University robotics laboratories and technical training centres need a robot that people can work beside, program at every level and repair themselves. It is an indoor mobile manipulator: a round wheeled base, a column with a camera head, and one seven-axis arm with a five-finger hand. It fetches things from benches, carries them through doorways and hands them over. Students must be able to take out one joint and open it.

Rooms are heated and dry, with hard floors, access ramps and door sills. If the power fails, neither arm nor robot may run away, and staff must be able to free both by hand, even with a flat battery.

The maker is a small robot firm with assembly and electronics benches. Its suppliers cover casting, moulding, printing, composites, machining, sheet metal, welding, springs, finishing, circuit boards and catalogue drives.

| Need | Target or limit |
|---|---|
| Volume | 40 a year |
| Base, over all that stands out | 580 mm across at most |
| Height | 1.75 m at most |
| Mass | 95 kg at most |
| Payload at the tool face, full reach, any direction | 5 kg, without tipping |
| Held in the hand | 3 kg |
| Reach, shoulder to tool face | 550 mm at least |
| Benches served | 750 to 900 mm high |
| Tool face | ISO 9409-1-31.5-4-M5 |
| Speed, arm folded | 0.9 m/s |
| Ramp; door sill | 1 in 12; 8 mm |
| Obstacle view near the floor | 240° at least |
| Running time | 2 h at 300 W average, 24 V |
| Existing charging docks | two contacts 44 mm apart, 80 mm above the floor |
| Emergency stop | ISO 13850, 0.6 to 1.7 m high; no single fault defeats it |

**Design reasoning**

## What the load does to the arm

I take 620 mm from shoulder to tool face: 256 + 210 + 154. I put the arm beyond the shoulder at 5.5 kg, centred 0.27 m out.

- Shoulder (J1, J2): 5 × 9.81 × 0.62 = 30 N m, plus 15 for the arm: 45 N m.
- Elbow (J3, J4): 5 × 9.81 × 0.364 = 18 N m, plus about 5: 23 N m.
- Wrist (J5, J6): 3 kg gripped 110 mm beyond the tool face gives 3 × 9.81 × 0.264 = 7.8 N m, plus about 2 for hand and link: 9.8 N m.

## Layout choices

| Choice | Taken | Rejected, and why |
|---|---|---|
| Support | Two driven wheels on the centre line, four castors | Two wheels and one castor: no support on one side of the axle line, where the arm may hold 5 kg |
| Drive wheels | Sprung on trailing arms | Rigid: with six contacts, a ramp's foot lifts the drive wheels |
| Arm height | Fixed shoulder at 968 mm | Lifting column: not needed. At a 750 mm bench the arm still reaches √(620² − 218²) = 580 mm out, 320 mm past the base |
| Arm | Own joint modules | A sealed bought arm: students can't open its joints |
| Gearing | Hollow strain wave sets, 100 to 1 | Planetary: 5 arcmin of play would move the tool 0.9 mm |

## Seven joints from three modules

| Joints | Needed | Reducer, rated / peak | Motor × 100, before losses | Brake × 100 |
|---|---|---|---|---|
| J1, J2 | 45 N m | size 20, 52 / 82 | 75 | 62 |
| J3, J4 | 23 N m | size 17, 30 / 54 | 43 | 62 |
| J5 to J7 | 9.8 N m | size 14, 10 / 28 | 15 | 32 |

One size smaller fails at the shoulder (30 N m) and the elbow (10 N m).

Each module has a crossed roller bearing at its output. With the arm straight out sideways, J1's bearing takes about 60 N m and 130 N: 2 × 60 / 0.0421 + 130 = 3.0 kN on its rollers, against 8.36 kN. Two 4 mm dowels, 49 mm apart, key J2 to the upper arm. If they alone carry the 82 N m peak, each takes 1.7 kN on the 3.1 mm of link wall that its chamfer leaves, or 134 MPa, against a yield of 240.

A module slides into its link and is held by radial M3 screws under a stretched rubber band. Freed from the links on both sides and unplugged, it comes out whole.

## A mast that carries the shoulder

The arm, 5 kg out sideways, bends the mast by about 71 N m. The mast is 120 × 60 × 4 box section. The pedestal passes through an 80.5 mm hole in one wall and seats on the opposite one, backed by a 10 mm plate. Beside that hole and those for the foot 12.9 cm³ of section modulus is left, so the stress is 5.5 MPa. Six M6 screws clamp the foot; the dowels only clock it. The column shells carry none of the arm's load.

## Wheels that press harder as they pull

A 51 N spring, with the wheel's own weight, gives each tyre 110 N; the castors carry the rest. The hinge stands 108 mm high and 135 mm ahead of the axle, so a tyre gains 108/135 = 0.8 of its pull.

- **Ramp:** 87 kg × 9.81 × 0.083 = 71 N, or 2.9 N m a wheel, against 6 rated and 4 from the brake. Nose down, a tyre keeps only 110 − 0.8 × 36 = 81 N, so it needs a friction of 0.44.
- **Sill, forward:** the 50 mm castors need 1.08 times their load to climb 8 mm. With half the castor load in front, that is 240 N: 10 N m a wheel against a 15 N m peak, and a friction of 0.58.
- **Sill, backward:** the same geometry unloads the tyres. At a friction of 0.6 it climbs only about 1 mm. The computer must turn the base round to cross a sill, and start only when the far side is clear, as it can't back out.

## Keeping it upright

The castors stand 284 × 318 mm apart. Four 25 mm steel plates at the left rear balance the arm on the right. Acetal skids 12 mm above the floor catch the base at 6.5 to 9° when it tips forward or back, depending on how the castors trail. Tipped sideways, it comes down on a drive wheel at the end of its spring travel. With 5 kg at full reach I estimate 40 N m in hand forward, 26 sideways and 23 behind.

## Seeing through the base

An open slot from 201 to 245 mm runs round the base. The scanner stands 205 mm ahead of centre and the slot's inner wall has a radius of 145 mm. It hides asin(145/205) = 45° to each side of straight back, which leaves 270°.

Lower down, 140 mm above the floor, two ultrasonic sensors look ahead and two behind. With the front pair alone the base would back blindly into low things. The rear pair stands 20° to each side of straight back, as the ballast begins at 25°.

## A hand that gives

Six self-locking 100 N screw actuators move the fingers. A 155 N spring behind the actuator of each finger but the thumb lets a finger that is forced open yield instead of breaking. Whether the sintered knuckle stands the 310 N at the end of that give, and the thumb a knock, is to be tested. The thrust of those four actuators stays inside one knuckle frame.

## Pieces and processes

At 40 a year I avoid hard tooling, except a forming tool for the cover and a small rubber mould.

| Pieces | Material | Process and what it asks |
|---|---|---|
| Chassis plate, slot floor, ballast | Mild steel S235 | Laser-cut; flat, and heavy where weight helps |
| Tray; deck | Aluminium 6061; 5052 | Laser-cut; light, high up in the base |
| Wheel carriers | 6061-T6 | Milled, reamed for axle and bushes |
| Mast; foot, gussets | 6063-T6; 6061-T6 | Sawn; laser-cut; welded |
| Arm links | 6061-T6 | Milled; bores open to the tool |
| Module housings; output and motor flanges | 6061-T6; 7075-T6 | Turned; bearing seats in one chucking |
| Hubs, rotor shafts | 42CrMo4 | Turned; shaft seats ground |
| Skirts, bands | ABS | Sheet bent hot, in halves |
| Base cover | ABS | Vacuum formed, with draft |
| Column and head shells, palm, fingers | PA12 | Sintered; pin holes reamed |
| Fingertips | NBR | Moulded |

Hub motors, castors, reducers, frameless motors, brakes, bearings, actuators, servos, sensors, battery, computer and safety parts are bought.

## Power, stop and wires

The 24 V, 30 Ah pack holds 720 Wh; two hours at 300 W take 600. It lies between the wheels.

One stop button stands on the column's rear and one on its front, each on a yellow disc. With the rear one alone, whoever stands before the robot would have to reach round the column. Each button has two contacts, and each safety channel runs through one contact of both buttons in series. The drives brake first; 0.3 s later either channel alone can cut power to the drives and all nine brakes. Two sunk buttons free the wheels or the arm while held, from a standby battery if need be.

Two supply wires and a signal lead run from board to board through the joints' cable tubes, 7 or 8 mm in bore. Clamps behind the plugs take pull and twist. Only the hand's lead loops outside.

## Building and opening it

The base is stacked upward: chassis with wheels, ballast and battery; slot floor and skirts; tray; deck; mast. The cover and lower column drop over the mast. Then the arm is bolted on and plugged in, the middle shells close round it, and head and hand follow. The wheel openings in the chassis run out to the rim, so with the skirts off a wheel draws out sideways.

## Check against the brief

| Target | Verdict |
|---|---|
| 40 a year | Met: little tooling |
| Work beside people | Not shown: the force of a knock must be worked out and measured to ISO/TS 15066. At a friction of 0.6 the tyres brake with 89 N, so a stop from 0.99 m/s takes 0.5 m on the level, but over 2 m down the ramp, where the software must hold the speed down |
| Programmed at every level | Open: the software has still to be specified |
| Base 580 mm | Met: 526 over the charging cap |
| Height 1.75 m | Met: 1.559 |
| Mass 95 kg | Met on paper: the pieces add up to about 82.6 kg without the cables; to be weighed |
| 5 kg at full reach | Joints meet it on paper; tipping to be tested |
| 3 kg in the hand | To be tested, with bent fingers: 9.8 of 10 N m at the wrist |
| Reach 550 mm; benches | Met: 620; both heights reached |
| Tool face | Met: bolt circle, pilot and pin, and the last 6 mm turned down to the standard's 40 mm, as the flange's 58 mm outside is no centring face |
| 0.9 m/s | Met: 0.99 with the arm folded |
| Ramp | Met on paper, arm drawn in |
| 8 mm sill | Forward to be tested; backward missed |
| View 240° | Met in a plane about 0.2 m up: 270°. Lower things close by are sensed only ahead and behind, by ultrasound, and not at the sides; if the buyer needs them there, sensors must be added |
| 2 h | Met with a new pack; 17% spare, and once ageing has taken that, the pack must be replaced |
| Dock | Met: 44 and 80 mm. The faces lie 5 mm inside the rim; ask the buyer whether the dock's contacts reach in |
| Stop | Height met, 732 mm, with a yellow ground behind each red button; faults to be tested |
| Freed by hand | Wheels met; arm to be tested, and it must be carried once freed. Its drive boards have no power then, so the release line itself makes them short their motors: the arm sinks instead of dropping. How fast it sinks, and how hard it is to push, has to be worked out |
| Held if the power fails | Met on paper: brakes of 62, 62 and 32 N m against 45, 23 and 9.8 in the arm, and 4 against 2.9 at a wheel on the ramp |
| One joint out and opened | It comes out whole. Opening it past its board is missed: soft glue lets the magnet ring go, but the glued code disc and the pressed brake hub must be drawn off first. The brake hub's 1 mm wall takes no clamp or screw, so a nut on the 3 mm of shaft left free must hold it and the code disc; the nut's thread and grip are still to be worked out, and the opening is to be tested with students |

Weak spots that remain:
- With the arm out, speed must be held to 0.3 m/s; the computer has no rule for it yet.
- A brake stop in reverse, with the load held behind, can lift the front castors for a moment. The computer must let the base roll only with no load held out behind it.
- A straight finger presses with only about 6 N at its tip: 100 N × 5.2 mm over 87 mm of tip travel per radian. Four pinch at best 2 × 0.6 × 24 = 28.8 N, short of the 29.4 N that 3 kg weighs; which bent grips hold it must be worked out.

The model below still lacks the shaft nuts. Its release waits for them, for the sums on the sinking arm, knocks and grips, for the computer's software with its rules on sills, on speed and on loads behind, and for the tests still open above.

design.py (build123d, millimetres) builds the pieces and their assembly, and ends with product, the parts list, where each made piece names the folder of its shop programs. Part 1 of 5:

FILE: design.py
"""Mobile manipulator: two-wheel base, column, pan-tilt head, seven-axis arm and five-finger hand.
Forward is +x, the arm stands on the right (-y)."""
import functools
import math
from types import SimpleNamespace as Sizes

from build123d import *


UP = (Align.CENTER, Align.CENTER, Align.MIN)
DOWN = (Align.CENTER, Align.CENTER, Align.MAX)
CLEAR = {2: 2.4, 2.5: 2.9, 3: 3.4, 4: 4.5, 5: 5.5, 6: 6.6, 8: 9}  # ISO 273 medium
PITCH = {2: 0.4, 2.5: 0.45, 3: 0.5, 4: 0.7, 5: 0.8, 6: 1, 8: 1.25}
SINK = 2.24  # ISO 10642: a countersunk head is so many diameters across


def polar(r, angle, z=0):
    return Vector(r * math.cos(math.radians(angle)), r * math.sin(math.radians(angle)), z)


def around(count, start=0):
    return [start + k * 360 / count for k in range(count)]


def facing(origin, way):
    """A place whose +z points that way."""
    return Plane(origin, z_dir=way).location


def radial(r, angle, z):
    """A place on a cylinder: +z points outward, +x along the axis."""
    return Plane(polar(r, angle, z), x_dir=(0, 0, 1), z_dir=polar(1, angle)).location


def outline(*corners, plane=Plane.XZ):
    """A closed sketch through corners (u, v); (u, v, "c", size) is chamfered, (u, v, "r", size) rounded."""
    points = []
    for k, corner in enumerate(corners):
        if corner[2:3] == ("c",):
            here = Vector(corner[:2])
            points += [here + (Vector(other[:2]) - here).normalized() * corner[3] for other in (corners[k - 1], corners[(k + 1) % len(corners)])]
        else:
            points.append(Vector(corner[:2]))
    with BuildSketch(plane, mode=Mode.PRIVATE) as sketch:
        with BuildLine():
            Polyline(*points, close=True)
        make_face()
        for corner in corners:
            if corner[2:3] == ("r",):
                fillet(sketch.vertices().sort_by_distance((*corner[:2], 0))[0], corner[3])
    return sketch.sketch


def ring_section(bore, d, low, high):
    return outline((bore / 2, low), (d / 2, low), (d / 2, high), (bore / 2, high))


def even(rows, count):
    """Rows at even steps, on curves that pass through the given ones and never overshoot them."""
    steps = [b[0] - a[0] for a, b in zip(rows, rows[1:])]
    rates = [[(v - u) / h for u, v in zip(a, b)] for a, b, h in zip(rows, rows[1:], steps)]
    slopes = [rates[0], *([2 * p * q / (p + q) if p * q > 0 else 0 for p, q in zip(a, b)] for a, b in zip(rates, rates[1:])), rates[-1]]
    out = []
    for i in range(count):
        s, k = i * sum(steps) / (count - 1), 0
        while k < len(steps) - 1 and s > steps[k]:
            s, k = s - steps[k], k + 1
        t, h = s / steps[k], steps[k]
        out.append([(1 + 2 * t) * (1 - t) ** 2 * a + t * (1 - t) ** 2 * h * p + t * t * (3 - 2 * t) * b + t * t * (t - 1) * h * q for a, b, p, q in zip(rows[k], rows[k + 1], slopes[k], slopes[k + 1])])
    return out


def section(z, x0, x1, half, n):
    """The outline across a link at z: x0 to x1, and half to each side. n: 2 an ellipse, 3 full, 5 nearly square."""
    points = []
    for way in (polar(1, angle) for angle in around(24, 90)):
        way = way / (abs(way.X) ** n + abs(way.Y) ** n) ** (1 / n)
        points.append(((x0 + x1) / 2 + way.X * (x1 - x0) / 2, way.Y * half, z))
    return Face(Wire([Edge.make_spline(points, periodic=True, parameters=list(range(25)))]))


def sections(rows, wall=0, count=14):
    """Sections for a loft through rows (z, x0, x1, half, n); with a wall, those of the room inside."""
    rows = even(rows, count)
    near = [(rows[max(k - 1, 0)], rows[min(k + 1, count - 1)]) for k in range(count)]
    inward = [[wall * math.hypot(1, (b[i] - a[i]) / (b[0] - a[0])) for i in (1, 2, 3)] for a, b in near]
    return [section(z, x0 + a, x1 - b, half - c, n) for (z, x0, x1, half, n), (a, b, c) in zip(rows, inward)]


def hole(place, d, depth, sink=0, ream=False, blind=False):
    """A drilled hole that goes in along the place's -z; sink is the diameter of its countersink."""
    return Sizes(place=place, d=d, depth=depth, sink=sink, ream=ream, tap=False, blind=blind)


def tapped(place, d, depth, blind=False, pitch=None):
    return Sizes(place=place, d=d, depth=depth, sink=0, ream=False, tap=True, blind=blind, pitch=pitch or PITCH[d])


def drill(holes):
    """Cuts the holes into the part that is being built. A blind thread's core hole runs three pitches further."""
    cutters = []
    for h in holes:
        corners = [(0, 0.5), (h.sink / 2, 0.5), (h.sink / 2, 0), (h.d / 2, (h.d - h.sink) / 2)] if h.sink else [(0, 0.5), (h.d / 2, 0.5)]
        corners.append((h.d / 2, -h.depth))
        if h.blind:
            core, floor = ((h.d - h.pitch) / 2, -h.depth - 3 * h.pitch) if h.tap else (h.d / 2, -h.depth)
            corners += [(core, -h.depth), (core, floor)] * h.tap + [(0, floor - 0.6 * core)]
        else:
            corners.append((0, -h.depth))
        cutters.append(h.place * Solid.revolve(outline(*corners).face(), 360, Axis.Z))
    add(cutters, mode=Mode.SUBTRACT)


def on_circle(d, angles, z):
    return [Pos(polar(d / 2, angle, z)) for angle in angles]


def on_grid(x, y, z, at=(0, 0)):
    return [Pos(at[0] + i * x / 2, at[1] + j * y / 2, z) for i in (-1, 1) for j in (-1, 1)]


FLIP = Rot(180, 0, 0)

# ---------------------------------------------------------------- standard parts

CAP_HEAD = {2: (3.8, 1.5), 2.5: (4.5, 2), 3: (5.5, 2.5), 4: (7, 3), 5: (8.5, 4), 6: (10, 5), 8: (13, 6)}  # ISO 4762: head, key
BUTTON_HEAD = {3: (5.7, 1.65, 2), 4: (7.6, 2.2, 2.5), 5: (9.5, 2.75, 3), 6: (10.5, 3.3, 4)}  # ISO 7380: head, height, key


def make_screw(standard, d, length):
    with BuildPart() as screw:
        if standard == "ISO4762":
            (head, key), top = CAP_HEAD[d], d
            corners = [(d / 2, 0), (head / 2, 0), (head / 2, top, "c", d / 10)]
        elif standard == "ISO7380":
            head, top, key = BUTTON_HEAD[d]
            corners = [(d / 2, 0), (head / 2, 0), (head / 2, 0.2 * top), (0.38 * head, 0.7 * top), (0.22 * head, top)]
        elif standard == "ISO10642":
            top, key = 0, 0.62 * d
            corners = [(d / 2, (1 - SINK) * d / 2), (SINK * d / 2, 0)]
        elif standard == "TAPPING":
            top, key = 0.83 * d, 0.6 * d
            corners = [(d / 2, 0), (0.95 * d, 0), (0.95 * d, 0.55 * top), (0.62 * d, top)]
        else:  # studs
            top, key = 0, 0
            corners = [(d / 2, 0)]
        tip = [(0.1 * d, -length), (d / 2, 0.8 * d - length)] if standard == "TAPPING" else [(d / 2, -length, "c", d / 10)]
        revolve(outline((0, -length), *tip, *corners, (0, top)), Axis.Z)
        if key:
            with BuildSketch(Plane.XY.offset(top)):
                RegularPolygon(key / 2, 6, major_radius=False)
            extrude(amount=-0.4 * d, mode=Mode.SUBTRACT)
    return screw.part


def make_insert(d, length):
    return make_ring(d, d + 1, -length, 0)


def make_pin(d, length):
    with BuildPart() as pin:
        revolve(outline((0, 0), (d / 2, 0, "c", d / 10), (d / 2, length, "c", d / 10), (0, length)), Axis.Z)
    return pin.part


KNURL, KNURL_L = 0.1, 2  # over the pin's diameter as it sits in the nylon, and its length


def make_knurled_pin(d, length):
    """The smooth end, at z = 0, goes in first."""
    with BuildPart() as pin:
        revolve(outline((0, 0), (d / 2, 0, "c", d / 10), (d / 2, length - KNURL_L - 0.3), ((d + KNURL) / 2, length - KNURL_L), ((d + KNURL) / 2, length, "c", d / 10), (0, length)), Axis.Z)
    return pin.part


def make_ring(bore, d, low, high):
    """A plain ring or sleeve."""
    with BuildPart() as ring:
        revolve(ring_section(bore, d, low, high), Axis.Z)
    return ring.part


BALL_W, BALL_RING = 4, 1.8  # 6700 series: width, and the inner ring's outside over its bore


def make_ball_inner(bore, width=BALL_W, ring=BALL_RING):
    return make_ring(bore, bore + ring, 0, width)


def make_ball_outer(bore, d, width=BALL_W, ring=BALL_RING):
    """The outer ring, with balls and shields."""
    inner = (bore + ring) / 2
    with BuildPart() as outer:
        revolve(outline((inner + 0.05, 0.3), (d / 2 - 1.2, 0.3), (d / 2 - 1.2, 0), (d / 2, 0), (d / 2, width), (d / 2 - 1.2, width), (d / 2 - 1.2, width - 0.3), (inner + 0.05, width - 0.3)), Axis.Z)
    return outer.part


# ---------------------------------------------------------------- joint modules
# Three sizes. The axis is z, the output lies toward +z, and z = 0 is the mouth of the link that holds the module.

RING_T, GAP, DISC_T = 6, 0.5, 8  # seal ring, running gap, and the output flange's seat in the next link
DISC_Z = RING_T + GAP
OUT_Z = DISC_Z + DISC_T
BAND_W, BAND_T, BAND_WALL = 9, 1, 1.6
RADIAL_Z, RADIAL_M = 4.4, 3  # radial screws: from a link's mouth, and thread
NECK_SIDE = 30  # at a mouth they keep so many degrees to each side of the link's neck, where drill and driver pass its foot
SCREWS = 6  # in a circle of axial screws; all cap screws in the arm are class 12.9
TIE_M, TIE_L, LINK_M, BRAKE_M = 3, 25, 3, 2
RING_AT, LINK_AT, TIE_AT, BRAKE_AT, BOARD_AT, LEAD_AT = around(SCREWS), around(SCREWS, 30), around(4, 45), around(4, 22.5), around(4, 45), 90
# The flexspline is screwed and bonded flat on a steel hub; dowels carry the torque on from hub to flange and from flange to link. A link fits its flange one way only.
LINK_PINS, DOWEL_L = (120, 240), 10
GEAR_M, GEAR_HOLE, SPLINE_L, SKIRT = 3, 3.5, 16, 2  # the reducer's screws and holes; housing and motor flange each centre on the circular spline's outside with a skirt
KEY_AT, KEY_Z, KEY_D, KEY_L, KEY_IN, KEYWAY = 90, 3, 3, 6, 4.2, (3.1, 5)  # a radial pin clocks the module in a notch of the link's mouth
SLIP, SEAT_PLAY = 0.03, 0.05  # off a pilot's diameter, and off a module's where it slides into a link
TIGHT = 0.02  # off the reamer for a hardened dowel that is pressed in
NIP = 0.1  # the gap that lets the screws clamp the crossed roller bearing's rings
PROUD, FLANGE_PILOT = 3.5, 2  # the crossed roller bearing stands so far into the seal ring and centres it, and the output flange so far into the bearing
FLANGE_Z, SEAL_W, RING_SCREW_L = PROUD - FLANGE_PILOT, 4, 12
SEAL_TOP = PROUD + SEAL_W
FLANGE_T = OUT_Z - SEAL_TOP - GAP
HUB_COLLAR, HUB_SEAT, HUB_SPIGOT, BOSS_RING_T = 1.2, 0.8, 2, 1.5  # the collar clamps the bearing's inner ring; the seat keeps the diaphragm 1 clear
MOTOR_FLANGE_T, MOTOR_RECESS, HEAD_WELL = 4.5, 0.5, (6, 1.9)  # the spline's screws lie sunk under the motor housing
WINDING, BALL_PLAY, BOARD_T, SPACER = 3, 0.05, 1.6, (2.2, 4, 2.5)  # the rear bearing lies between a lip and the brake's plate, and holds the rotor both ways
BRAKE_T, BRAKE_PLATE, BRAKE_DISC, BRAKE_HUB_L, BRAKE_WELL, TAIL_L = 14, 1.5, 2.1, 4.5, (4.2, 2.4), 11.5  # thin servo brakes
TUBE_WALL, TUBE_TOP, TUBE_SEAL = 0.5, OUT_Z - 3.5, (4, 3)  # the cable tube; its seal is so much wider than the tube, and so long
RING_FACE, MAGNET_T = BRAKE_T + 0.7, 2.5  # both encoder rings end so far behind the brake's seat
RATIO, BRAKE_PITCH, LEAD_HOLE, BOARD_FLAT = 100, 3.6, 8, 3.5  # the trunk's wires pass the board at its flat

# The output's angle is read from a magnet ring on the cable tube; the motor's from a reflecting code disc, which has no field to disturb it.
SMALL_DRIVE = Sizes(name="small", amps=8, brake=39, brake_circle=33, brake_bore=16, brake_nm=0.32, square=13, nose=13.6, tail=11, tube=8, bush=5, magnet=16, sensor=6.3, disc_hub=19, track=11,
                    board=48, board_hole=8, phases=21, phase_pitch=4.6, phase_lead=1.3, bar=4.5, beside=23.7)
LARGE_DRIVE = Sizes(name="large", amps=18, brake=48, brake_circle=43, brake_bore=19.6, brake_nm=0.62, square=16, nose=18.6, tail=14, tube=9, bush=6, magnet=19, sensor=7.3, disc_hub=22, track=13,
                    board=60, board_hole=10, phases=26.5, phase_pitch=5.4, phase_lead=1.8, bar=2.3, beside=29.9)
POLES = {"+24V": -4.2, "GND": 0, "SIGNAL": 5.2}  # across a board's inlet and outlet; each has a plug of its own, which passes the cable tube
# Right behind the plugs a clamp's bar presses the wires into a rubber pad: it takes their twist and pull, and no plug can back out.
WIRE_H, PLUG_L, BAR_W, BAR_Z, BAR_TOP, BAR_Y, LEAD_PAD = 2, 3, 3, 3, 5.5, (-6.5, 7.5), (3.5, 13, 1.5)


def module(**sizes):
    m = Sizes(**sizes)
    m.body, m.tie_circle, m.link_circle, m.ring_circle = m.spline + 1.6, m.stator + 6, m.bore - 15, (m.bore + m.cross_d) / 2
    m.groove = m.spline_circle - HEAD_WELL[0] + 0.4
    m.foot_at, m.flex_at, m.hub_pins = around(m.radials, 15), around(m.flex_screws), around(2, 180 / m.flex_screws)
    m.mouth_at = [min(angle, 180 - NECK_SIDE) if angle < 180 else max(angle, 180 + NECK_SIDE) for angle in m.foot_at]
    m.cross_z = PROUD - m.cross_w
    m.flex_z = m.cross_z - HUB_COLLAR - HUB_SEAT
    m.flex_screw_z = m.flex_z - m.boss_t - BOSS_RING_T
    m.motor_z = m.flex_z - m.gear_l
    m.spline_z = m.motor_z + m.spline_w
    m.cam_z = m.motor_z + 0.3
    m.housing_z = m.motor_z - MOTOR_FLANGE_T
    m.stack_z = m.housing_z - 1
    m.stack_end = m.stack_z - m.stack
    m.plate_z = m.stack_end - WINDING - 1.5
    m.brake_z = m.plate_z - 1.8
    m.tie_z = m.motor_z - 0.5 - TIE_L
    m.board_z = m.brake_z - BRAKE_T - SPACER[2]
    m.ring_z = m.brake_z - RING_FACE
    m.bored = round(TIE_M + 1 - m.tie_z)  # depth of the seat
    m.room = BOARD_T + BAR_Z - m.board_z
    return m


# bore: the module's seat in its link. Spline, boss and their bolt circles are those of the standard cup sets; gear_l runs from the boss to the back of the circular spline.
SMALL = module(name="14", drive=SMALL_DRIVE, d=58, bore=52, radials=6, radial_l=6, dowel=3, cross_bore=25, cross_d=41, cross_w=8, rollers=32.7, roller=3, seal_bore=30, seal_d=37, ring_m=2.5,
               gear_pitch=35.6, gear_l=24.5, spline=50, spline_w=6, spline_circle=44, spline_screws=6, cup_room=37, boss=23, boss_bore=11, boss_t=3, flex_circle=17, flex_screws=6, flex_l=20, pin_circle=19,
               ball=6701, ball_bore=12, ball_d=18, stator=40, air=26, stack=9, rotor_bore=18, rated=10, peak=28, motor_nm=0.15)
MEDIUM = module(name="17", drive=LARGE_DRIVE, d=70, bore=64, radials=12, radial_l=6, dowel=4, cross_bore=30, cross_d=55, cross_w=10, rollers=42.1, roller=3.8, seal_bore=40, seal_d=47, ring_m=2.5,
                gear_pitch=43.2, gear_l=27.9, spline=60, spline_w=6.5, spline_circle=54, spline_screws=12, cup_room=47, boss=27.2, boss_bore=11, boss_t=3.6, flex_circle=19, flex_screws=6, flex_l=22, pin_circle=22,
                ball=6702, ball_bore=15, ball_d=21, stator=50, air=35, stack=12, rotor_bore=26, rated=30, peak=54, motor_nm=0.43)
LARGE = module(name="20", drive=LARGE_DRIVE, d=80, bore=72, radials=12, radial_l=8, dowel=4, cross_bore=30, cross_d=55, cross_w=10, rollers=42.1, roller=3.8, seal_bore=40, seal_d=47, ring_m=3,
               gear_pitch=50.8, gear_l=28.8, spline=70, spline_w=7.5, spline_circle=62, spline_screws=12, cup_room=51.5, boss=32, boss_bore=16, boss_t=4.3, flex_circle=24, flex_screws=8, flex_l=22, pin_circle=18,
               ball=6703, ball_bore=17, ball_d=23, stator=60, air=43, stack=13, rotor_bore=33, rated=52, peak=82, motor_nm=0.75)


def radial_places(m, angles, z):
    """The heads of the radial screws, just under the band."""
    return [radial(m.d / 2 - BAND_T - 0.2, angle, z) for angle in angles]


def radial_sinks(m, angles, z, at=Location()):
    return [hole(at * radial(m.d / 2 - BAND_T, angle, z), CLEAR[RADIAL_M], 4, sink=SINK * RADIAL_M + 0.4) for angle in angles]


def output_flange_holes(m):
    return ([tapped(p * FLIP, GEAR_M, 9, blind=True) for p in on_circle(m.flex_circle, m.flex_at, FLANGE_Z)]
            + [hole(p * FLIP, m.dowel - TIGHT, OUT_Z - FLANGE_Z, ream=True) for p in on_circle(m.pin_circle, m.hub_pins, FLANGE_Z)]
            + [tapped(p, LINK_M, FLANGE_T) for p in on_circle(m.link_circle, LINK_AT, OUT_Z)]
            + [hole(p, m.dowel - TIGHT, FLANGE_T, ream=True) for p in on_circle(m.link_circle, LINK_PINS, OUT_Z)]
            + [tapped(radial(m.bore / 2, angle, DISC_Z + RADIAL_Z), RADIAL_M, 6, blind=True) for angle in m.foot_at])


def make_output_flange(m):
    seat, way, r, under = m.drive.tube / 2 + 0.025, m.drive.tube / 2 - TUBE_WALL, (m.bore - SEAT_PLAY) / 2, OUT_Z - FLANGE_T
    with BuildPart() as flange:
        revolve(outline((seat, FLANGE_Z, "c", 0.3), (m.cross_bore / 2, FLANGE_Z, "c", 0.3), (m.cross_bore / 2, PROUD), (m.seal_bore / 2, PROUD, "c", 0.3), (m.seal_bore / 2, under),
                        (r, under, "c", 0.3), (r, OUT_Z, "c", 0.5), (way, OUT_Z, "c", 2.5), (way, TUBE_TOP), (seat, TUBE_TOP)), Axis.Z)
        drill(output_flange_holes(m))
    return flange.part


def bearing_hub_holes(m):
    top = FLANGE_Z - NIP
    return ([hole(p, CLEAR[GEAR_M], top - m.flex_z) for p in on_circle(m.flex_circle, m.flex_at, top)]
            + [hole(p, m.dowel + SLIP, top - m.flex_z + HUB_SPIGOT, ream=True) for p in on_circle(m.pin_circle, m.hub_pins, top)])


def make_bearing_hub(m):
    way, r, collar, spigot, low = m.drive.tube / 2 + 0.3, m.cross_bore / 2, m.cross_bore / 2 + 2, (m.boss_bore - 0.02) / 2, m.flex_z - HUB_SPIGOT
    with BuildPart() as hub:
        revolve(outline((way, FLANGE_Z - NIP), (r, FLANGE_Z - NIP, "c", 0.3), (r, m.cross_z), (collar, m.cross_z), (collar, m.cross_z - HUB_COLLAR), (m.boss / 2, m.cross_z - HUB_COLLAR),
                        (m.boss / 2, m.flex_z), (spigot, m.flex_z), (spigot, low, "c", 0.3), (way, low)), Axis.Z)
        drill(bearing_hub_holes(m))
    return hub.part


def boss_ring_outline(m):
    with BuildSketch() as ring:
        Circle(m.boss / 2)
        Circle(m.boss_bore / 2 - 0.5, mode=Mode.SUBTRACT)
    return ring.sketch


def boss_ring_holes(m):
    return [hole(p, CLEAR[GEAR_M], BOSS_RING_T) for p in on_circle(m.flex_circle, m.flex_at, BOSS_RING_T)]


def make_boss_ring(m):
    """It spreads the screws' heads over the flexspline's boss."""
    with BuildPart() as ring:
        extrude(boss_ring_outline(m), amount=BOSS_RING_T)
        drill(boss_ring_holes(m))
    return ring.part


def seal_ring_holes(m):
    return [hole(p, CLEAR[m.ring_m], RING_T, sink=SINK * m.ring_m) for p in on_circle(m.ring_circle, RING_AT, RING_T)]


def make_seal_ring(m):
    boss = m.seal_d / 2 + 1.3
    with BuildPart() as ring:
        revolve(outline((m.cross_d / 2, 0, "c", 0.3), (m.d / 2, 0, "c", 0.3), (m.d / 2, RING_T, "c", 0.3), (boss, RING_T), (boss, SEAL_TOP, "c", 0.8), (m.seal_d / 2, SEAL_TOP, "c", 0.3), (m.seal_d / 2, PROUD), (m.cross_d / 2, PROUD)), Axis.Z)
        drill(seal_ring_holes(m))
    return ring.part


def make_lip_seal(bore, d, width):
    """The grease is at z = 0."""
    a, b = bore / 2, d / 2
    with BuildPart() as seal:
        revolve(outline((b, 0), (b, width), (a + 0.7, width), (a, 1), (a, 0.5), (a + 0.5, 0.5), (a + 1.1, width - 0.7), (b - 0.6, width - 0.7), (b - 0.6, 0)), Axis.Z)
    return seal.part


def make_cross_outer(m):
    p, r, c, h = m.rollers / 2 + 0.25, m.cross_d / 2, m.cross_w / 2, 0.707 * m.roller
    with BuildPart() as ring:  # the V is the rollers' track; the ring is split at its middle
        revolve(outline((p, 0), (r, 0, "c", c / 10), (r, 0.96 * c), (r - 0.4, 0.96 * c), (r - 0.4, 1.04 * c), (r, 1.04 * c), (r, 2 * c, "c", c / 10), (p, 2 * c), (p, c + h), (p + h, c), (p, c - h)), Axis.Z)
    return ring.part


def make_cross_inner(m):
    p, r, c, h = m.rollers / 2, m.cross_bore / 2, m.cross_w / 2, 0.707 * m.roller
    with BuildPart() as ring:  # the row of crossed rollers is drawn as one ridge
        revolve(outline((r, 0, "c", c / 10), (p - 0.25, 0), (p - 0.25, c - h), (p, c - h), (p + h, c), (p, c + h), (p - 0.25, c + h), (p - 0.25, 2 * c), (r, 2 * c, "c", c / 10)), Axis.Z)
    return ring.part


def bearing_housing_holes(m):
    wall = (m.bore - m.cross_d) / 2
    return ([tapped(p, m.ring_m, RING_SCREW_L - RING_T + 1, blind=True) for p in on_circle(m.ring_circle, RING_AT, -NIP)]
            + [tapped(p * FLIP, GEAR_M, 8.5, blind=True) for p in spline_screws(m, m.spline_z)]
            + [hole(radial(m.bore / 2, KEY_AT, -KEY_Z), KEY_D, wall + 1, ream=True)]
            + [tapped(radial(m.bore / 2, angle, -RADIAL_Z), RADIAL_M, wall + 2.5) for angle in m.mouth_at])


def make_bearing_housing(m):
    r, low = (m.bore - SEAT_PLAY) / 2, m.spline_z - SKIRT
    with BuildPart() as housing:
        revolve(outline((m.cross_d / 2, -NIP, "c", 0.3), (r, -NIP, "c", 0.3), (r, low, "c", 0.3), (m.spline / 2, low, "c", 0.3), (m.spline / 2, m.spline_z), (m.cup_room / 2, m.spline_z, "c", 0.3),
                        (m.cup_room / 2, m.cross_z), (m.cross_d / 2, m.cross_z)), Axis.Z)
        drill(bearing_housing_holes(m))
    return housing.part


def spline_screws(m, z):
    return on_circle(m.spline_circle, around(m.spline_screws), z)


def make_circular_spline(m):
    teeth, r = m.gear_pitch / 2, m.spline / 2 - 0.01
    with BuildPart() as spline:
        revolve(outline((teeth, m.motor_z), (r, m.motor_z, "c", 0.5), (r, m.spline_z, "c", 0.5), (teeth, m.spline_z)), Axis.Z)
        drill([hole(p, GEAR_HOLE, m.spline_w) for p in spline_screws(m, m.spline_z)])
    return spline.part


def make_flexspline(m):
    bore, boss, r, top, wall = m.boss_bore / 2, m.boss / 2, m.gear_pitch / 2 - 0.15, m.flex_z - 0.25, 0.5
    with BuildPart() as cup:
        revolve(outline((bore, m.flex_z), (boss, m.flex_z), (boss, top), (r - 0.25, top, "c", 1.8), (r - 0.25, m.spline_z + 0.5), (r, m.spline_z), (r, m.motor_z), (r - 0.25 - wall, m.motor_z),
                        (r - 0.25 - wall, top - wall, "c", 1.5), (boss, top - wall), (boss, m.flex_z - m.boss_t), (bore, m.flex_z - m.boss_t)), Axis.Z)
        drill([hole(p, GEAR_HOLE, m.boss_t) for p in on_circle(m.flex_circle, m.flex_at, m.flex_z)])
    return cup.part


def make_wave_generator(m):
    seal = m.drive.tube + TUBE_SEAL[0]
    with BuildPart() as cam:  # the oval cam and its thin bearing are drawn round
        revolve(ring_section(m.drive.tail, m.gear_pitch - 2, m.cam_z, m.spline_z), Axis.Z)
        revolve(ring_section(seal, seal + 4, m.spline_z, m.spline_z + TUBE_SEAL[1]), Axis.Z)  # its hub holds the tube's seal
    return cam.part


def make_cable_tube(m):
    return make_ring(m.drive.tube - 2 * TUBE_WALL, m.drive.tube, m.ring_z, TUBE_TOP)


def winding_groove(m):
    """Bore, outside, from and to: the end windings lie in it, round the front bearing."""
    return m.air - 3, m.groove, m.housing_z, m.stack_z + WINDING + 0.6


def motor_flange_holes(m):
    return ([hole(p, CLEAR[GEAR_M], MOTOR_FLANGE_T) for p in spline_screws(m, m.motor_z)]
            + [tapped(p * FLIP, TIE_M, MOTOR_FLANGE_T) for p in on_circle(m.tie_circle, TIE_AT, m.housing_z)])


def motor_flange_blank(m):
    r, pilot, recess, top, floor = m.body / 2, (m.stator - SLIP) / 2, m.gear_pitch / 2 + 1, m.motor_z + SKIRT, m.motor_z - MOTOR_RECESS
    with BuildPart() as blank:
        revolve(outline((m.ball_d / 2, floor), (recess, floor), (recess, m.motor_z), (m.spline / 2, m.motor_z), (m.spline / 2, top, "c", 0.3), (r, top), (r, m.housing_z), (pilot, m.housing_z),
                        (pilot, m.stack_z, "c", 0.2), (m.groove / 2, m.stack_z), (m.groove / 2, m.housing_z), (m.ball_d / 2, m.housing_z, "c", 0.3)), Axis.Z)
    return blank.part


def make_motor_flange(m):
    with BuildPart() as flange:
        add(motor_flange_blank(m))
        revolve(ring_section(*winding_groove(m)), Axis.Z, mode=Mode.SUBTRACT)
        with Locations(*spline_screws(m, m.housing_z + HEAD_WELL[1])):
            Cylinder(HEAD_WELL[0] / 2, MOTOR_FLANGE_T, align=DOWN, mode=Mode.SUBTRACT)
        drill(motor_flange_holes(m))
    return flange.part


def motor_housing_holes(m):
    return [hole(p, CLEAR[TIE_M], m.housing_z - m.plate_z) for p in on_circle(m.tie_circle, TIE_AT, m.housing_z)]


def make_motor_housing(m):
    with BuildPart() as housing:
        revolve(outline((m.stator / 2, m.housing_z, "c", 0.2), (m.body / 2, m.housing_z), (m.body / 2, m.plate_z), (m.stator / 2, m.plate_z, "c", 0.3)), Axis.Z)
        drill(motor_housing_holes(m))
    return housing.part


def make_stator(m):
    a, b, c, top, low = m.air / 2, m.stator / 2 - 0.02, m.groove / 2 - 0.8, m.stack_z + WINDING, m.stack_end - WINDING
    with BuildPart() as stator:  # the stack with its potted end windings
        revolve(outline((a, m.stack_end), (a, m.stack_z), (a + 1.3, m.stack_z), (a + 1.3, top, "c", 0.8), (c, top, "c", 0.8), (c, m.stack_z), (b, m.stack_z),
                        (b, m.stack_end), (c, m.stack_end), (c, low, "c", 0.8), (a + 1.3, low, "c", 0.8), (a + 1.3, m.stack_end)), Axis.Z)
    return stator.part


def make_rotor(m):
    return make_ring(m.rotor_bore, m.air - 1, m.stack_end, m.stack_z)


def shaft_seats(m):
    """Diameter, from and to: for the brake's hub, the two bearings and the wave generator."""
    end, journal = m.drive.tail + 0.02, m.ball_bore + 0.01
    return [(end, m.brake_z - TAIL_L, m.brake_z + NIP), (journal, m.brake_z + NIP, m.brake_z + BALL_W), (journal, m.housing_z, m.cam_z), (end, m.cam_z, m.spline_z)]


def make_rotor_shaft(m):
    (end, tail, step), (journal, _, rear), (_, front, _), (_, _, nose) = shaft_seats(m)
    way, end, journal, collar, seat = m.drive.tube / 2 + 0.5, end / 2, journal / 2, (m.ball_bore + BALL_RING) / 2, m.rotor_bore / 2 - 0.02
    with BuildPart() as shaft:
        revolve(outline((way, nose), (end, nose, "c", 0.2), (end, m.cam_z), (journal, m.cam_z, "c", 0.2), (journal, front), (collar, front), (collar, m.stack_z + 0.5),
                        (seat + 0.8, m.stack_z + 0.5), (seat + 0.8, m.stack_z), (seat, m.stack_z), (seat, m.stack_end, "c", 0.3), (collar, m.stack_end), (collar, rear), (journal, rear),
                        (journal, step, "c", 0.2), (end, step), (end, tail, "c", 0.2), (way, tail)), Axis.Z)
    return shaft.part


def lead_radius(m):
    return min(m.stator / 2, m.drive.phases) - 0.5


def brake_seat_holes(m):
    return ([hole(p * FLIP, CLEAR[TIE_M], m.plate_z - m.tie_z) for p in on_circle(m.tie_circle, TIE_AT, m.tie_z)]
            + [tapped(p, BRAKE_M, m.plate_z + 1 - m.brake_z) for p in on_circle(m.drive.brake_circle, BRAKE_AT, m.plate_z + 1)]
            + [hole(Pos(polar(lead_radius(m), LEAD_AT, m.plate_z + 1)), LEAD_HOLE, m.plate_z + 1 - m.tie_z)])  # for the motor's leads


def make_brake_seat(m):
    lip, pilot, boss, floor, top, recess = m.ball_d / 2 - 1, (m.stator - SLIP) / 2, m.ball_d / 2 + 2, m.brake_z + BALL_W + BALL_PLAY, m.stack_end - 1, m.drive.brake / 2 + 0.05
    with BuildPart() as seat:
        revolve(outline((lip, top), (boss, top), (boss, m.plate_z + 1), (pilot, m.plate_z + 1, "c", 0.3), (pilot, m.plate_z), (m.body / 2, m.plate_z), (m.body / 2, m.tie_z),
                        (recess, m.tie_z, "c", 0.3), (recess, m.brake_z), (m.ball_d / 2, m.brake_z, "c", 0.3), (m.ball_d / 2, floor), (lip, floor)), Axis.Z)
        drill(brake_seat_holes(m))
    return seat.part


def brake_threads(drive):
    """In the brake's back, for the board."""
    return [p * FLIP for p in on_circle(drive.brake_circle, BOARD_AT, -BRAKE_T)]


def make_brake_body(drive):
    """Friction plate, armature, springs, coil and yoke. It seats on z = 0."""
    r, way, armature = drive.brake / 2, drive.disc_hub / 2 + 0.7, -BRAKE_PLATE - BRAKE_DISC - 0.2
    with BuildPart() as body:
        revolve(outline((drive.brake_bore / 2, 0), (r, 0, "c", 0.5), (r, -BRAKE_T), (way, -BRAKE_T), (way, armature), (r - 5, armature), (r - 5, -BRAKE_PLATE), (drive.brake_bore / 2, -BRAKE_PLATE)), Axis.Z)
        drill([hole(p * FLIP, *sizes) for p in on_circle(drive.brake_circle, BRAKE_AT, -BRAKE_T) for sizes in (BRAKE_WELL, (CLEAR[BRAKE_M], BRAKE_T))] + [hole(p, BRAKE_M, 6) for p in brake_threads(drive)])
    return body.part


def brake_square(drive, play=0):
    with BuildSketch(mode=Mode.PRIVATE) as square:
        Rectangle(drive.square + play, drive.square + play)
        Circle(0.62 * drive.square + play / 2, mode=Mode.INTERSECT)
    return square.sketch


def make_brake_hub(drive):
    """Its nose holds the rear bearing's inner ring against the shaft's collar."""
    with BuildPart() as hub:
        Cylinder(drive.nose / 2, BRAKE_PLATE, align=DOWN)
        Cylinder(drive.square / 2 - 0.1, BRAKE_HUB_L, align=DOWN)
        extrude(Plane.XY.offset(-BRAKE_HUB_L) * brake_square(drive), amount=BRAKE_HUB_L - BRAKE_PLATE - 0.3)
        Hole(drive.tail / 2)
    return hub.part


def make_brake_disc(drive):
    """It floats on the hub's square, so the armature can press it on the friction plate."""
    with BuildPart() as disc:
        with Locations((0, 0, -BRAKE_PLATE - 0.1)):
            Cylinder(drive.brake / 2 - 5.5, BRAKE_DISC, align=DOWN)
        extrude(brake_square(drive, 0.1), amount=-BRAKE_HUB_L, mode=Mode.SUBTRACT)
    return disc.part


def make_code_disc(drive):
    """Its hub steps out round the output's magnet ring."""
    a, b, c, r, top = drive.tail / 2 + 0.02, drive.magnet / 2 + 0.6, drive.disc_hub / 2, drive.track + 1.5, 4 - TAIL_L
    with BuildPart() as disc:
        revolve(outline((a, top), (c, top), (c, 0.3 - RING_FACE), (r, 0.3 - RING_FACE), (r, -RING_FACE), (b, -RING_FACE), (b, -TAIL_L), (a, -TAIL_L)), Axis.Z)
    return disc.part


def make_magnet_ring(drive):
    return make_ring(drive.tube + 0.04, drive.magnet, -RING_FACE, MAGNET_T - RING_FACE)


def board_holes(drive):
    """As seen from the board's top, which faces away from the motor."""
    return [polar(drive.brake_circle / 2, -angle) for angle in BOARD_AT]


def bars(drive):
    """Where the clamps' bars cross the board's x: at the inlet and at the outlet."""
    return [side * board_holes(drive)[0].X - drive.bar for side in (-1, 1)]


def mouths(drive):
    """Of the inlet's and the outlet's sockets, which both face -x."""
    return [x + BAR_W / 2 + PLUG_L for x in bars(drive)]


def clamp_screws(drive):
    return [Pos(0, side * board_holes(drive)[0].X, BAR_TOP) for side in (-1, 1)]


def make_lead_clamp(drive):
    """It stands on the board under two of the board's screws."""
    eyes, ends = [Vector(0, p.position.Y) for p in clamp_screws(drive)], [Vector(-drive.bar, y) for y in BAR_Y]
    with BuildPart() as clamp:
        with BuildSketch(Plane.XY.offset(BAR_Z)):
            for a, b in (ends, *zip(eyes, ends)):
                SlotCenterPoint((a + b) / 2, b, BAR_W)
            with Locations(*eyes):
                Circle(3.1)
        extrude(amount=BAR_TOP - BAR_Z)
        with Locations(*eyes):
            Cylinder(2.5, BAR_Z, align=UP)
        drill([hole(p, BRAKE_M + 0.6, BAR_TOP, sink=SINK * BRAKE_M) for p in clamp_screws(drive)])
    return clamp.part


def make_lead_pad():
    with BuildPart() as pad:
        Box(*LEAD_PAD, align=UP)
    return pad.part


def make_drive_board(drive):
    with BuildPart() as board:
        Cylinder(drive.board / 2, BOARD_T, align=UP)
        split(bisect_by=Plane.YZ.offset(BOARD_FLAT - drive.board / 2))
        Hole(drive.board_hole / 2)
        with Locations(*board_holes(drive)):
            Hole(1.1)
        with Locations(*[(k * drive.phase_pitch, -drive.phases) for k in (-1, 0, 1)]):
            Hole(drive.phase_lead / 2)
    return board.part


def make_band(m):
    return make_ring(m.d - 2 * BAND_WALL, m.d, 0, BAND_W)  # drawn at its free size; stretched on, it stands 0.6 proud


# ---------------------------------------------------------------- arm
# A link's z runs along it from its bending axis, which is its x.

SHOULDER_Y, SHOULDER_Z = -214, 968
ROOT, UPPER_ARM, FOREARM, WRIST = 240, 256, 210, 154  # foot to J2, J2 to J4, J4 to J6, J6 to the tool flange
POSE = (-2, 37, 9, 42, -28, 9, 11)  # J1 to J7, from the arm held straight out
RANGE = (178, 130, 178, 135, 178, 128, 360)
SPEED = (180, 180, 225, 225, 225, 225, 225)
J1_MOUTH, J3_MOUTH, J5_MOUTH, J7_MOUTH = 122, 155, 129, 120  # from the foot, J2, J4 and J6
BLEND, FLARE, END_R = 6.5, 25, 6  # radii from neck to barrel, from neck to head, and round a barrel's end
END_WALL, LID_T, LID_IN, LID_LEDGE, LID_OVAL = 4.5, 1.5, 6.3, 4.9, 3.4  # the module's plugs and clamps are reached through a lid in the barrel's end
LEDGE, NOTCH_W, CABLE_HOLE = 3.5, 8, 7.5  # under a cap's seat; the cable's way out of a head
WEB_T, CAP_T, HEAD_Z = 3.5, 2.5, 26.5  # a link's head, along its module's axis
CAP_AT, CAP_M = around(3, 60), 2
FOR_BORING = 0.25  # behind a module's seat a barrel stays as it is roughed

# Barrel links turn on a roll joint and hold the next bending module. Rows: z, x0, x1, half width, fullness.
# A slanted bore, way across, leaves the foot's face at way_x and runs up the neck
SHOULDER = Sizes(foot=LARGE, barrel=LARGE, mouth=-13, length=ROOT - J1_MOUTH - DISC_Z, pocket=22, way=46, way_x=2, lean=24,
                 rows=[(-92, -39, 41, 39.5, 2), (-70, -24, 49, 31, 2), (-52, -4, 58, 28.5, 2.2), (-34, -0.5, 64, 30, 2.6), (-12, -1, 64, 33, 3)])
ELBOW = Sizes(foot=MEDIUM, barrel=MEDIUM, mouth=-12, length=UPPER_ARM - J3_MOUTH - DISC_Z, pocket=14, way=34, way_x=5, lean=27,
              rows=[(-82, -33, 35.5, 34, 2), (-62, -4, 45, 23.5, 2), (-46, 2, 54, 23, 2.1), (-30, 0, 61, 26, 2.5), (-10, -3, 61, 29, 3)])
WRIST_LINK = Sizes(foot=SMALL, barrel=SMALL, mouth=-6, length=FOREARM - J5_MOUTH - DISC_Z, pocket=13, way=26, way_x=-1, lean=40,
                   rows=[(-63, -27.5, 29.3, 28, 2), (-50, -7, 42, 19.5, 2), (-38, 5, 53, 19, 2.1), (-25, 6, 60, 21.5, 2.5), (-8, 6, 60, 24, 3)])
# Tube links turn on a bending joint and hold the next roll module.
# Pockets (depth, diameter) step down under the module's seat, and a slanted hole leads on to the head
UPPER_LINK = Sizes(head=LARGE, tube=MEDIUM, mouth=SHOULDER.mouth, length=J3_MOUTH, waist=28, pockets=[(81, 62), (87, 57), (94, 46), (101, 29)], lean=13, hole_in=3,
                   rows=[(14, -46, -10, 50, 3.5), (30, -43.5, -14, 38, 3.5), (42, -40, -13, 30, 3), (51, -37.5, 0, 29.5, 2.5), (61, -36, 24, 31.5, 2.1), (73.5, -35, 34.5, 34.8, 2), (88, -35, 35, 35, 2)])
FORE_LINK = Sizes(head=MEDIUM, tube=SMALL, mouth=ELBOW.mouth, length=J5_MOUTH, waist=23, pockets=[(72.5, 50), (77, 44), (80, 26)], lean=19, hole_in=3,
                  rows=[(12, -45, -9, 44, 3.5), (26, -42.5, -13, 32.5, 3.5), (36, -39, -9, 25, 2.8), (42, -36.5, -2, 23.5, 2.5), (49, -34, 20, 26, 2.1), (58, -32, 28.5, 28.7, 2), (84, -29, 29, 29, 2)])
HAND_LINK = Sizes(head=SMALL, tube=SMALL, mouth=WRIST_LINK.mouth, length=J7_MOUTH, waist=21.5, pockets=[(72.5, 50), (76.5, 44), (79, 26)], lean=10, hole_in=3.7,
                  rows=[(8, -39, -3, 38, 3.5), (20, -36.5, -7, 29.5, 3.5), (28, -34, -7, 24.5, 3), (34, -32, 3, 24, 2.5), (40.5, -30.5, 22, 26, 2.1), (49, -29.6, 28.5, 28.7, 2), (70, -29, 29, 29, 2)])


def bend_frame(link):
    """Where the bending module lies in a link: its output toward -x, its x along the link."""
    return Plane((link.mouth, 0, 0), x_dir=(0, 0, 1), z_dir=(-1, 0, 0)).location


def round_row(m, z):
    return (z, -m.d / 2, m.d / 2, m.d / 2, 2)


def turned(*corners, at=Location()):
    return at * Solid.revolve(outline(*corners).face(), 360, Axis.Z)


def mouth_seat(m, depth, at):
    """What is bored out of a mouth at z = 0 that faces +z."""
    return turned((0, 2), (m.bore / 2 + 0.4, 2), (m.bore / 2 + 0.4, 0), (m.bore / 2, -0.4), (m.bore / 2, -depth), (0, -depth), at=at)


def keyway(m, at):
    """The notch for the module's key pin."""
    width, depth = KEYWAY
    return at * Rot(0, 0, KEY_AT) * Solid.make_box(8, width, depth + 1, Plane((m.bore / 2 - 2, -width / 2, -depth)))


def band_seat(m, at):
    """What is cut from round a mouth for its band."""
    return turned((m.d / 2 - BAND_T, 1), (m.d / 2 - BAND_T, -BAND_W), (m.d / 2 + 5, -BAND_W), (m.d / 2 + 5, 1), at=at)


def foot_frame(link):
    return Pos(0, 0, -link.length) * FLIP


def barrel_link_skin(link):
    m, deep = link.barrel, link.barrel.room + END_WALL
    with BuildPart() as skin:
        loft(sections([round_row(link.foot, BAND_W - link.length), *link.rows]))
        extrude(skin.faces().sort_by(Axis.Z)[0], amount=BAND_W)
        add(turned((0, 0), (m.d / 2, 0), (m.d / 2, -deep, "r", END_R), (0, -deep), at=bend_frame(link)))
        fillet(skin.edges(Select.NEW), BLEND)
    return skin.part


def neck_bore(link):
    """The slanted bore's frame, which faces out of the foot, and its depth."""
    depth = round((link.length - link.barrel.bore / 3) / math.cos(math.radians(link.lean)))
    return Pos(link.way_x, 0, -link.length) * Rot(0, link.lean, 0) * FLIP, depth


def lid_frame(link):
    """On the lid's seat, facing out of the barrel's end."""
    return bend_frame(link) * Pos(0, 0, LID_T - link.barrel.room - END_WALL) * FLIP


def lid_screws(m, z):
    return on_circle(m.d - 2 * LID_IN - 5.6, around(2, 90), z)


def foot_dowels(m, foot):
    """The holes under a foot's seat for the output flange's dowels."""
    return [hole(foot * p, m.dowel + SLIP, WEB_T + 1, ream=True, blind=True) for p in on_circle(m.link_circle, LINK_PINS, -DISC_T)]


def barrel_link_holes(link):
    return (radial_sinks(link.barrel, link.barrel.mouth_at, -RADIAL_Z, bend_frame(link)) + radial_sinks(link.foot, link.foot.foot_at, RADIAL_Z - link.length)
            + foot_dowels(link.foot, foot_frame(link)) + [tapped(lid_frame(link) * p, CAP_M, END_WALL - LID_T) for p in lid_screws(link.barrel, 0)])


def make_barrel_link(link):
    m, at, foot, (way, depth) = link.barrel, bend_frame(link), foot_frame(link), neck_bore(link)
    with BuildPart() as part:
        add(barrel_link_skin(link))
        add([band_seat(link.foot, foot), band_seat(m, at)], mode=Mode.SUBTRACT)
        add([mouth_seat(link.foot, DISC_T, foot), mouth_seat(m, m.bored, at), keyway(m, at)], mode=Mode.SUBTRACT)
        with Locations(at):
            Cylinder(m.bore / 2 - FOR_BORING, m.room, align=DOWN, mode=Mode.SUBTRACT)
        with Locations(lid_frame(link)):
            Cylinder(m.d / 2 - LID_IN, LID_T + 1, align=UP, mode=Mode.SUBTRACT)
            with GridLocations(2 * LID_OVAL, 0, 2, 1):
                Cylinder(m.d / 2 - LID_IN - LID_LEDGE, END_WALL, align=DOWN, mode=Mode.SUBTRACT)
        with Locations(foot):
            Cylinder(link.foot.link_circle / 2 - LEDGE, link.pocket, align=DOWN, mode=Mode.SUBTRACT)
        with Locations(way):
            Cylinder(link.way / 2, depth, align=DOWN, mode=Mode.SUBTRACT)
        drill(barrel_link_holes(link))
    return part.part


def lid_holes(m):
    return [hole(p, CLEAR[CAP_M], LID_T, sink=SINK * CAP_M) for p in lid_screws(m, LID_T)]


def lid_outline(m):
    with BuildSketch() as lid:
        Circle(m.d / 2 - LID_IN - 0.2)
    return lid.sketch


def make_lid(m):
    with BuildPart() as lid:
        extrude(lid_outline(m), amount=LID_T)
        drill(lid_holes(m))
    return lid.part


def tube_link_skin(link):
    r, at, side, face = link.head.d / 2, bend_frame(link), link.waist + FLARE, link.mouth - DISC_Z
    centre = Vector(math.sqrt((r + FLARE) ** 2 - side ** 2), side)
    touch, end = centre * (r / (r + FLARE)), centre + polar(FLARE, -20)
    with BuildPart() as racket:  # the head and its waist, seen along the axis
        with BuildSketch(Plane(at).offset(HEAD_Z)):
            with BuildLine():
                ThreePointArc(touch, centre - Vector(0, FLARE), end)
                Line(end, (2 * link.length, end.Y))
                mirror(about=Plane.XZ)
                ThreePointArc(touch, (-r, 0), (touch.X, -touch.Y))
                Line((2 * link.length, end.Y), (2 * link.length, -end.Y))
            make_face()
        extrude(amount=-2 * r - HEAD_Z)
        fillet(racket.edges().group_by(Axis.X)[0], 3)
    with BuildPart() as skin:
        loft(sections([*link.rows, round_row(link.tube, link.length - BAND_W)], count=30))
        extrude(skin.faces().sort_by(Axis.Z)[-1], amount=BAND_W)
        extrude(skin.faces().sort_by(Axis.Z)[0], amount=2 * r)
        add(racket.part, mode=Mode.INTERSECT)
        extrude(outline((face, -2 * r), (face, r + BLEND, "r", BLEND), (face + 70, r + BLEND + 12), (face + 70, -2 * r)), amount=2 * r, both=True, mode=Mode.SUBTRACT)  # room for the barrel
    return skin.part


def pocket_x(link, d):
    """The pockets under a tube's seat all touch the head's side."""
    return (d - link.tube.bore) / 2 + 1


def cable_hole(link, above=0):
    """From the lowest pocket's floor, or so far above it, to the notch in the head's web."""
    end, way = Vector(link.mouth - OUT_Z - link.hole_in, 0, link.head.bore / 2 - 2), Vector(math.sin(math.radians(link.lean)), 0, math.cos(math.radians(link.lean)))
    length = round((link.length - link.pockets[-1][0] - end.Z) / way.Z) + above
    return hole(facing(end + way * length, way), CABLE_HOLE, length + 4)


def tube_link_holes(link):
    m, at = link.head, bend_frame(link)
    return ([hole(at * p, CLEAR[LINK_M], WEB_T) for p in on_circle(m.link_circle, LINK_AT, OUT_Z + WEB_T)]
            + [hole(at * p, m.dowel + SLIP, WEB_T, ream=True) for p in on_circle(m.link_circle, LINK_PINS, OUT_Z + WEB_T)]
            + [tapped(at * p, CAP_M, WEB_T) for p in on_circle(m.link_circle, CAP_AT, OUT_Z + WEB_T)]
            + radial_sinks(link.tube, link.tube.mouth_at, link.length - RADIAL_Z) + [cable_hole(link, 8)])


def make_tube_link(link):
    m, at, top = link.head, bend_frame(link), Pos(0, 0, link.length)
    seat, way, web = m.bore / 2, m.link_circle / 2 - 6, OUT_Z + WEB_T
    with BuildPart() as part:
        add(tube_link_skin(link))
        add(band_seat(link.tube, top), mode=Mode.SUBTRACT)
        add([mouth_seat(link.tube, link.tube.bored, top), keyway(link.tube, top), mouth_seat(m, DISC_T, at * Pos(0, 0, DISC_Z) * FLIP)], mode=Mode.SUBTRACT)
        add(turned((0, DISC_Z), (way, DISC_Z), (way, web), (seat - LEDGE, web), (seat - LEDGE, HEAD_Z - 2), (seat - 1, HEAD_Z - 2), (seat - 1, HEAD_Z + 1), (0, HEAD_Z + 1), at=at), mode=Mode.SUBTRACT)
        for depth, d in link.pockets:
            with Locations(top * Pos(pocket_x(link, d), 0)):
                Cylinder(d / 2, depth, align=DOWN, mode=Mode.SUBTRACT)
        with BuildSketch(Plane(at).offset(OUT_Z - 1)):
            SlotOverall(seat - 2, NOTCH_W, align=(Align.MIN, Align.CENTER))
        extrude(amount=HEAD_Z, mode=Mode.SUBTRACT)
        drill(tube_link_holes(link))
    return part.part


def make_joint_cap(m):
    r, low, top = m.bore / 2 - 1.4, HEAD_Z - 2, HEAD_Z - 2 + CAP_T
    with BuildPart() as cap:
        revolve(outline((0, low), (r, low), (r, top, "r", 0.8), (0.55 * r, top), (0.55 * r - 0.5, top - 0.5), (0, top - 0.5)), Axis.Z)
        with Locations(*on_circle(m.link_circle, CAP_AT, low)):
            Cylinder(2.7, low - OUT_Z - WEB_T, align=DOWN)
        drill([hole(p, CAP_M + 0.8, 10, sink=SINK * CAP_M) for p in on_circle(m.link_circle, CAP_AT, top)])
    return cap.part


PLATE_T, PLATE_W, PLATE_FROM, PLATE_AT, PLATE_ARC = 0.5, 48, 9, -5, 95  # the dark rating plate on the shoulder's barrel


def make_rating_plate():
    with BuildPart() as plate:
        revolve(ring_section(LARGE.d, LARGE.d + 2 * PLATE_T, 0, PLATE_W), Axis.Z, PLATE_ARC)
    return plate.part


FOOT_T, FOOT_CIRCLE, FOOT_M, FOOT_PIN, FOOT_PINS, FOOT_WAY, CONTROLLER_CIRCLE = 12, 56, 6, 6, (0, 120), 24, 36  # the pedestal
PIN_ROOM = 0.15  # round a pin that only clocks
ARM_SOCKET = (20, 28)  # it stands out of the controller's underside, through the foot and the mast


def pedestal_holes():
    return (radial_sinks(LARGE, LARGE.mouth_at, J1_MOUTH - RADIAL_Z)
            + [tapped(p * FLIP, FOOT_M, FOOT_T) for p in on_circle(FOOT_CIRCLE, around(SCREWS, 30), 0)]
            + [hole(p * FLIP, FOOT_PIN, FOOT_T, ream=True) for p in on_circle(FOOT_CIRCLE, FOOT_PINS, 0)]
            + [tapped(p * FLIP, 3, FOOT_T) for p in on_circle(CONTROLLER_CIRCLE, around(2), 0)])

def make_pedestal():
    r, seat, way = LARGE.d / 2, LARGE.bore / 2, FOOT_WAY / 2
    with BuildPart() as pedestal:
        revolve(outline((way, 0), (r, 0, "c", 1), (r, J1_MOUTH - BAND_W), (r - BAND_T, J1_MOUTH - BAND_W), (r - BAND_T, J1_MOUTH), (seat, J1_MOUTH, "c", 0.4), (seat, FOOT_T), (way, FOOT_T)), Axis.Z)
        add(keyway(LARGE, Pos(0, 0, J1_MOUTH)), mode=Mode.SUBTRACT)
        drill(pedestal_holes())
    return pedestal.part


def make_arm_controller():
    with BuildPart() as box:
        Cylinder(32, 18, align=UP)
        chamfer(box.edges().group_by(Axis.Z)[-1], 1.5)
        with Locations(*on_circle(CONTROLLER_CIRCLE, around(2), 18)):
            CounterBoreHole(CLEAR[3] / 2, 3.5, 14)
        Cylinder(ARM_SOCKET[0] / 2, ARM_SOCKET[1], align=DOWN)
        revolve(outline((0, -ARM_SOCKET[1]), (8, -ARM_SOCKET[1]), (8, -ARM_SOCKET[1] - 8), (0, -ARM_SOCKET[1] - 8)), Axis.Z)
    return box.part


def make_angled_plug(bore, d, deep, height, tail):
    """It seats on z = 0, over its socket's nose; the lead leaves along +x."""
    with BuildPart() as plug:
        revolve(outline((bore / 2, 0), (d / 2, 0), (d / 2, height, "r", 2), (0, height), (0, deep), (bore / 2, deep)), Axis.Z)
        with Locations(Pos(0, 0, height - 0.45 * d) * Rot(0, 90, 0)):
            Cone(0.37 * d, 0.27 * d, tail, align=UP)
    return plug.part


TOOL_PLUG, ARM_PLUG = (6, 9.6, 3, 11, 20), (16, 22, 8, 27, 24)
TOOL_L = WRIST - J7_MOUTH - DISC_Z
TOOL_WALL, TOOL_CIRCLE, TOOL_M, TOOL_PILOT, TOOL_PIN = 9, 31.5, 5, 20, 5  # ISO 9409-1-31.5-4-M5
TOOL_D, TOOL_STEP = 40, 6  # its outer centring face, and how far that runs back
TOOL_AT, SOCKET_AT, SOCKET_Z = around(4, 45), 90, 14
SOCKET_M, SOCKET_PITCH, SPOT_D, SPOT_R = 8, 0.5, 11, SMALL.d / 2 - 0.7  # IEC 61076-2-104 panel thread, and the spot face under its collar


def tool_flange_holes():
    return (radial_sinks(SMALL, SMALL.foot_at, RADIAL_Z)
            + [tapped(p, TOOL_M, TOOL_WALL) for p in on_circle(TOOL_CIRCLE, TOOL_AT, TOOL_L)]
            + [hole(Pos(TOOL_CIRCLE / 2, 0, TOOL_L), TOOL_PIN, TOOL_WALL, ream=True), tapped(radial(SPOT_R, SOCKET_AT, SOCKET_Z), SOCKET_M, 6, pitch=SOCKET_PITCH)])


def make_tool_flange():
    r, seat, floor = SMALL.d / 2, SMALL.bore / 2, TOOL_L - TOOL_WALL
    with BuildPart() as flange:
        revolve(outline((seat, 0, "c", 0.4), (r - BAND_T, 0), (r - BAND_T, BAND_W), (r, BAND_W), (r, TOOL_L - TOOL_STEP, "c", 1), (TOOL_D / 2, TOOL_L - TOOL_STEP), (TOOL_D / 2, TOOL_L, "c", 0.5), (TOOL_PILOT / 2, TOOL_L, "c", 0.5), (TOOL_PILOT / 2, floor),
                        (seat - 2, floor), (seat - 2, DISC_T), (seat, DISC_T)), Axis.Z)
        with Locations(radial(SPOT_R, SOCKET_AT, SOCKET_Z)):
            Cylinder(SPOT_D / 2, 2, align=UP, mode=Mode.SUBTRACT)
        drill(tool_flange_holes())
    return flange.part


def make_tool_socket():
    with BuildPart() as socket:
        revolve(outline((0, -8), (4, -8), (4, 0), (5, 0), (5, 2), (3, 2), (3, 5), (0, 5)), Axis.Z)
    return socket.part


TOOL_FUSE = (4, 12, 4)


def make_tool_fuse():
    with BuildPart() as fuse:  # in its heat-shrunk sleeve
        Box(*TOOL_FUSE, align=DOWN)
        chamfer(fuse.edges().filter_by(Axis.Y), 0.8)
    return fuse.part


# ---------------------------------------------------------------- hand
# z runs from the tool flange to the fingertips, the back of the hand is +y, the thumb lies toward -x.

ADAPTER_D, ADAPTER_T, SPIGOT_D, SPIGOT_L = 52, 12, 42, 10
CUFF_AT, CUFF_Z = around(4), ADAPTER_T + 5
PALM_END, BED_Y, PAD_Y, PAD_T, BACK_Z, HAND_WALL = 122, -3.9, -13, 2, 30, 2
PALM_ROWS = [(ADAPTER_T, -26, 26, 26, 2), (24, -27, 27, 25, 2.1), (42, -34, 34, 20.5, 2.7), (62, -37.5, 37.5, 18, 3.2), (92, -38, 38, 17, 3.6), (PALM_END, -38, 38, 16, 4)]
BAR_T, KNUCKLE_Y, KNUCKLE_Z = 3, -4, 135
FINGERS, FINGER_X = ("index", "middle", "ring", "little"), (-27, -9, 9, 27)
FINGER_W, CHEEK, LUG, PHALANX, KNUCKLE_R, MIDDLE_R = 15, 4.7, (1.8, 4.4), 30, 9.3, 7.5
TIP_L, TIP_D, PEG_D, PEG_L, DISTAL_BEND = 13, 12, 6, 7, 12
LONG_FINGER, SHORT_FINGER, THUMB_END = 36, 31, 26  # from the middle joint to the tip
# An eye on the actuator's rod pushes a crank pin, and a crossed link bends the second joint
FLEX, THUMB_FLEX, CURL, CRANK, LINK_OFF, LINK_T, LINK_W, PIN_D, KNUCKLE_PIN = 85, 40, 6, 7, 4, 1.5, 2.2, 2, 3
RUNNING = 0.03  # a reamed eye over its pin; the pin's knurled end holds in a hole reamed to its own size, and can be driven out
CRANK_PIN = (CRANK * math.cos(math.radians(FLEX / 2)), -CRANK * math.sin(math.radians(FLEX / 2)))
LINK_ROOT, LINK_END = (-LINK_OFF, -LINK_OFF), (LINK_OFF, PHALANX - LINK_OFF)
LINK_L = math.dist(LINK_ROOT, LINK_END)
CASE_W, LONG_CASE, SHORT_CASE, CASE_HOLES, STROKE, ROD_Y = 12, 50, 32, (0, 10), 10, 6.1
CASE_Z = PALM_END - KNUCKLE_Z  # the case's face, from the knuckle
FORK_Z = CRANK_PIN[1] - CASE_Z
SWING_AT, SWING, SWING_CRANK, SWING_PIN, SWING_PIN_L = (-16, -10), (-47, 18), 8, 4, 32
HUB_Z = (32, 42, 46, 50.3)
THUMB = Pos(0, -46, 80) * Rot(33, 0, 0) * Rot(0, 0, 180)  # the thumb's knuckle on its base
SWING_HALF = (SWING[1] - SWING[0]) / 2
SWING_REACH = SWING_CRANK * math.sin(math.radians(SWING_HALF))
SWING_CASE = Plane((SWING_AT[0] + SWING_REACH + FORK_Z, SWING_AT[1] + 7.4, HUB_Z[2] + 1.9), x_dir=(0, 0, 1), z_dir=(-1, 0, 0)).location
BACK_SCREWS, FRAME_SCREW_Z, LEAD_Z, LEAD_D = (76, 108), 92, 35, 5
# A spring holds each finger's actuator against the knuckle frame with 155 N. A finger that is forced open pushes it back, gives 20 degrees and lets go
GIVE, GIVE_D, GIVE_WIRE, GIVE_COILS, GIVE_FITTED, GIVE_FREE = 2.5, 11.6, 2, 3, 13.2, 15.7
SLIDE_SCREW = Sizes(d=2, thread=2.5, shoulder=3, length=4, head=5, head_t=2)
BED_W, BED_T, RIB_T, WALL_W, GRIP = 66, SLIDE_SCREW.length - 0.3, 4.5, 5.4, 6  # the knuckle frame's bed, and what the palm's screws pass through
GIVE_Z = PALM_END - LONG_CASE - GIVE_FITTED
BED_Z, WALL_X = GIVE_Z - RIB_T, [(a + b) / 2 for a, b in zip(FINGER_X, FINGER_X[1:])]
ACTUATOR_HUB, ACTUATOR_HUB_Y = (44, 10, 6), 8.8
PAD, PAD_Z, SCREW_WELL = (64, 57), 91.5, 4.6


def across(y, z, x=0):
    """A place on an axis along x."""
    return Plane((x, y, z), x_dir=(0, 1, 0), z_dir=(1, 0, 0)).location


def adapter_holes():
    top = ADAPTER_T + SPIGOT_L
    return ([hole(p, CLEAR[TOOL_M], top) for p in on_circle(TOOL_CIRCLE, TOOL_AT, top)]
            + [hole(p, 9, top - 6) for p in on_circle(TOOL_CIRCLE, TOOL_AT, top)]
            + [hole(Pos(TOOL_CIRCLE / 2, 0, 0) * FLIP, TOOL_PIN + 0.2, 7, blind=True)]
            + [tapped(radial(SPIGOT_D / 2, angle, CUFF_Z), 3, 6, blind=True) for angle in CUFF_AT])
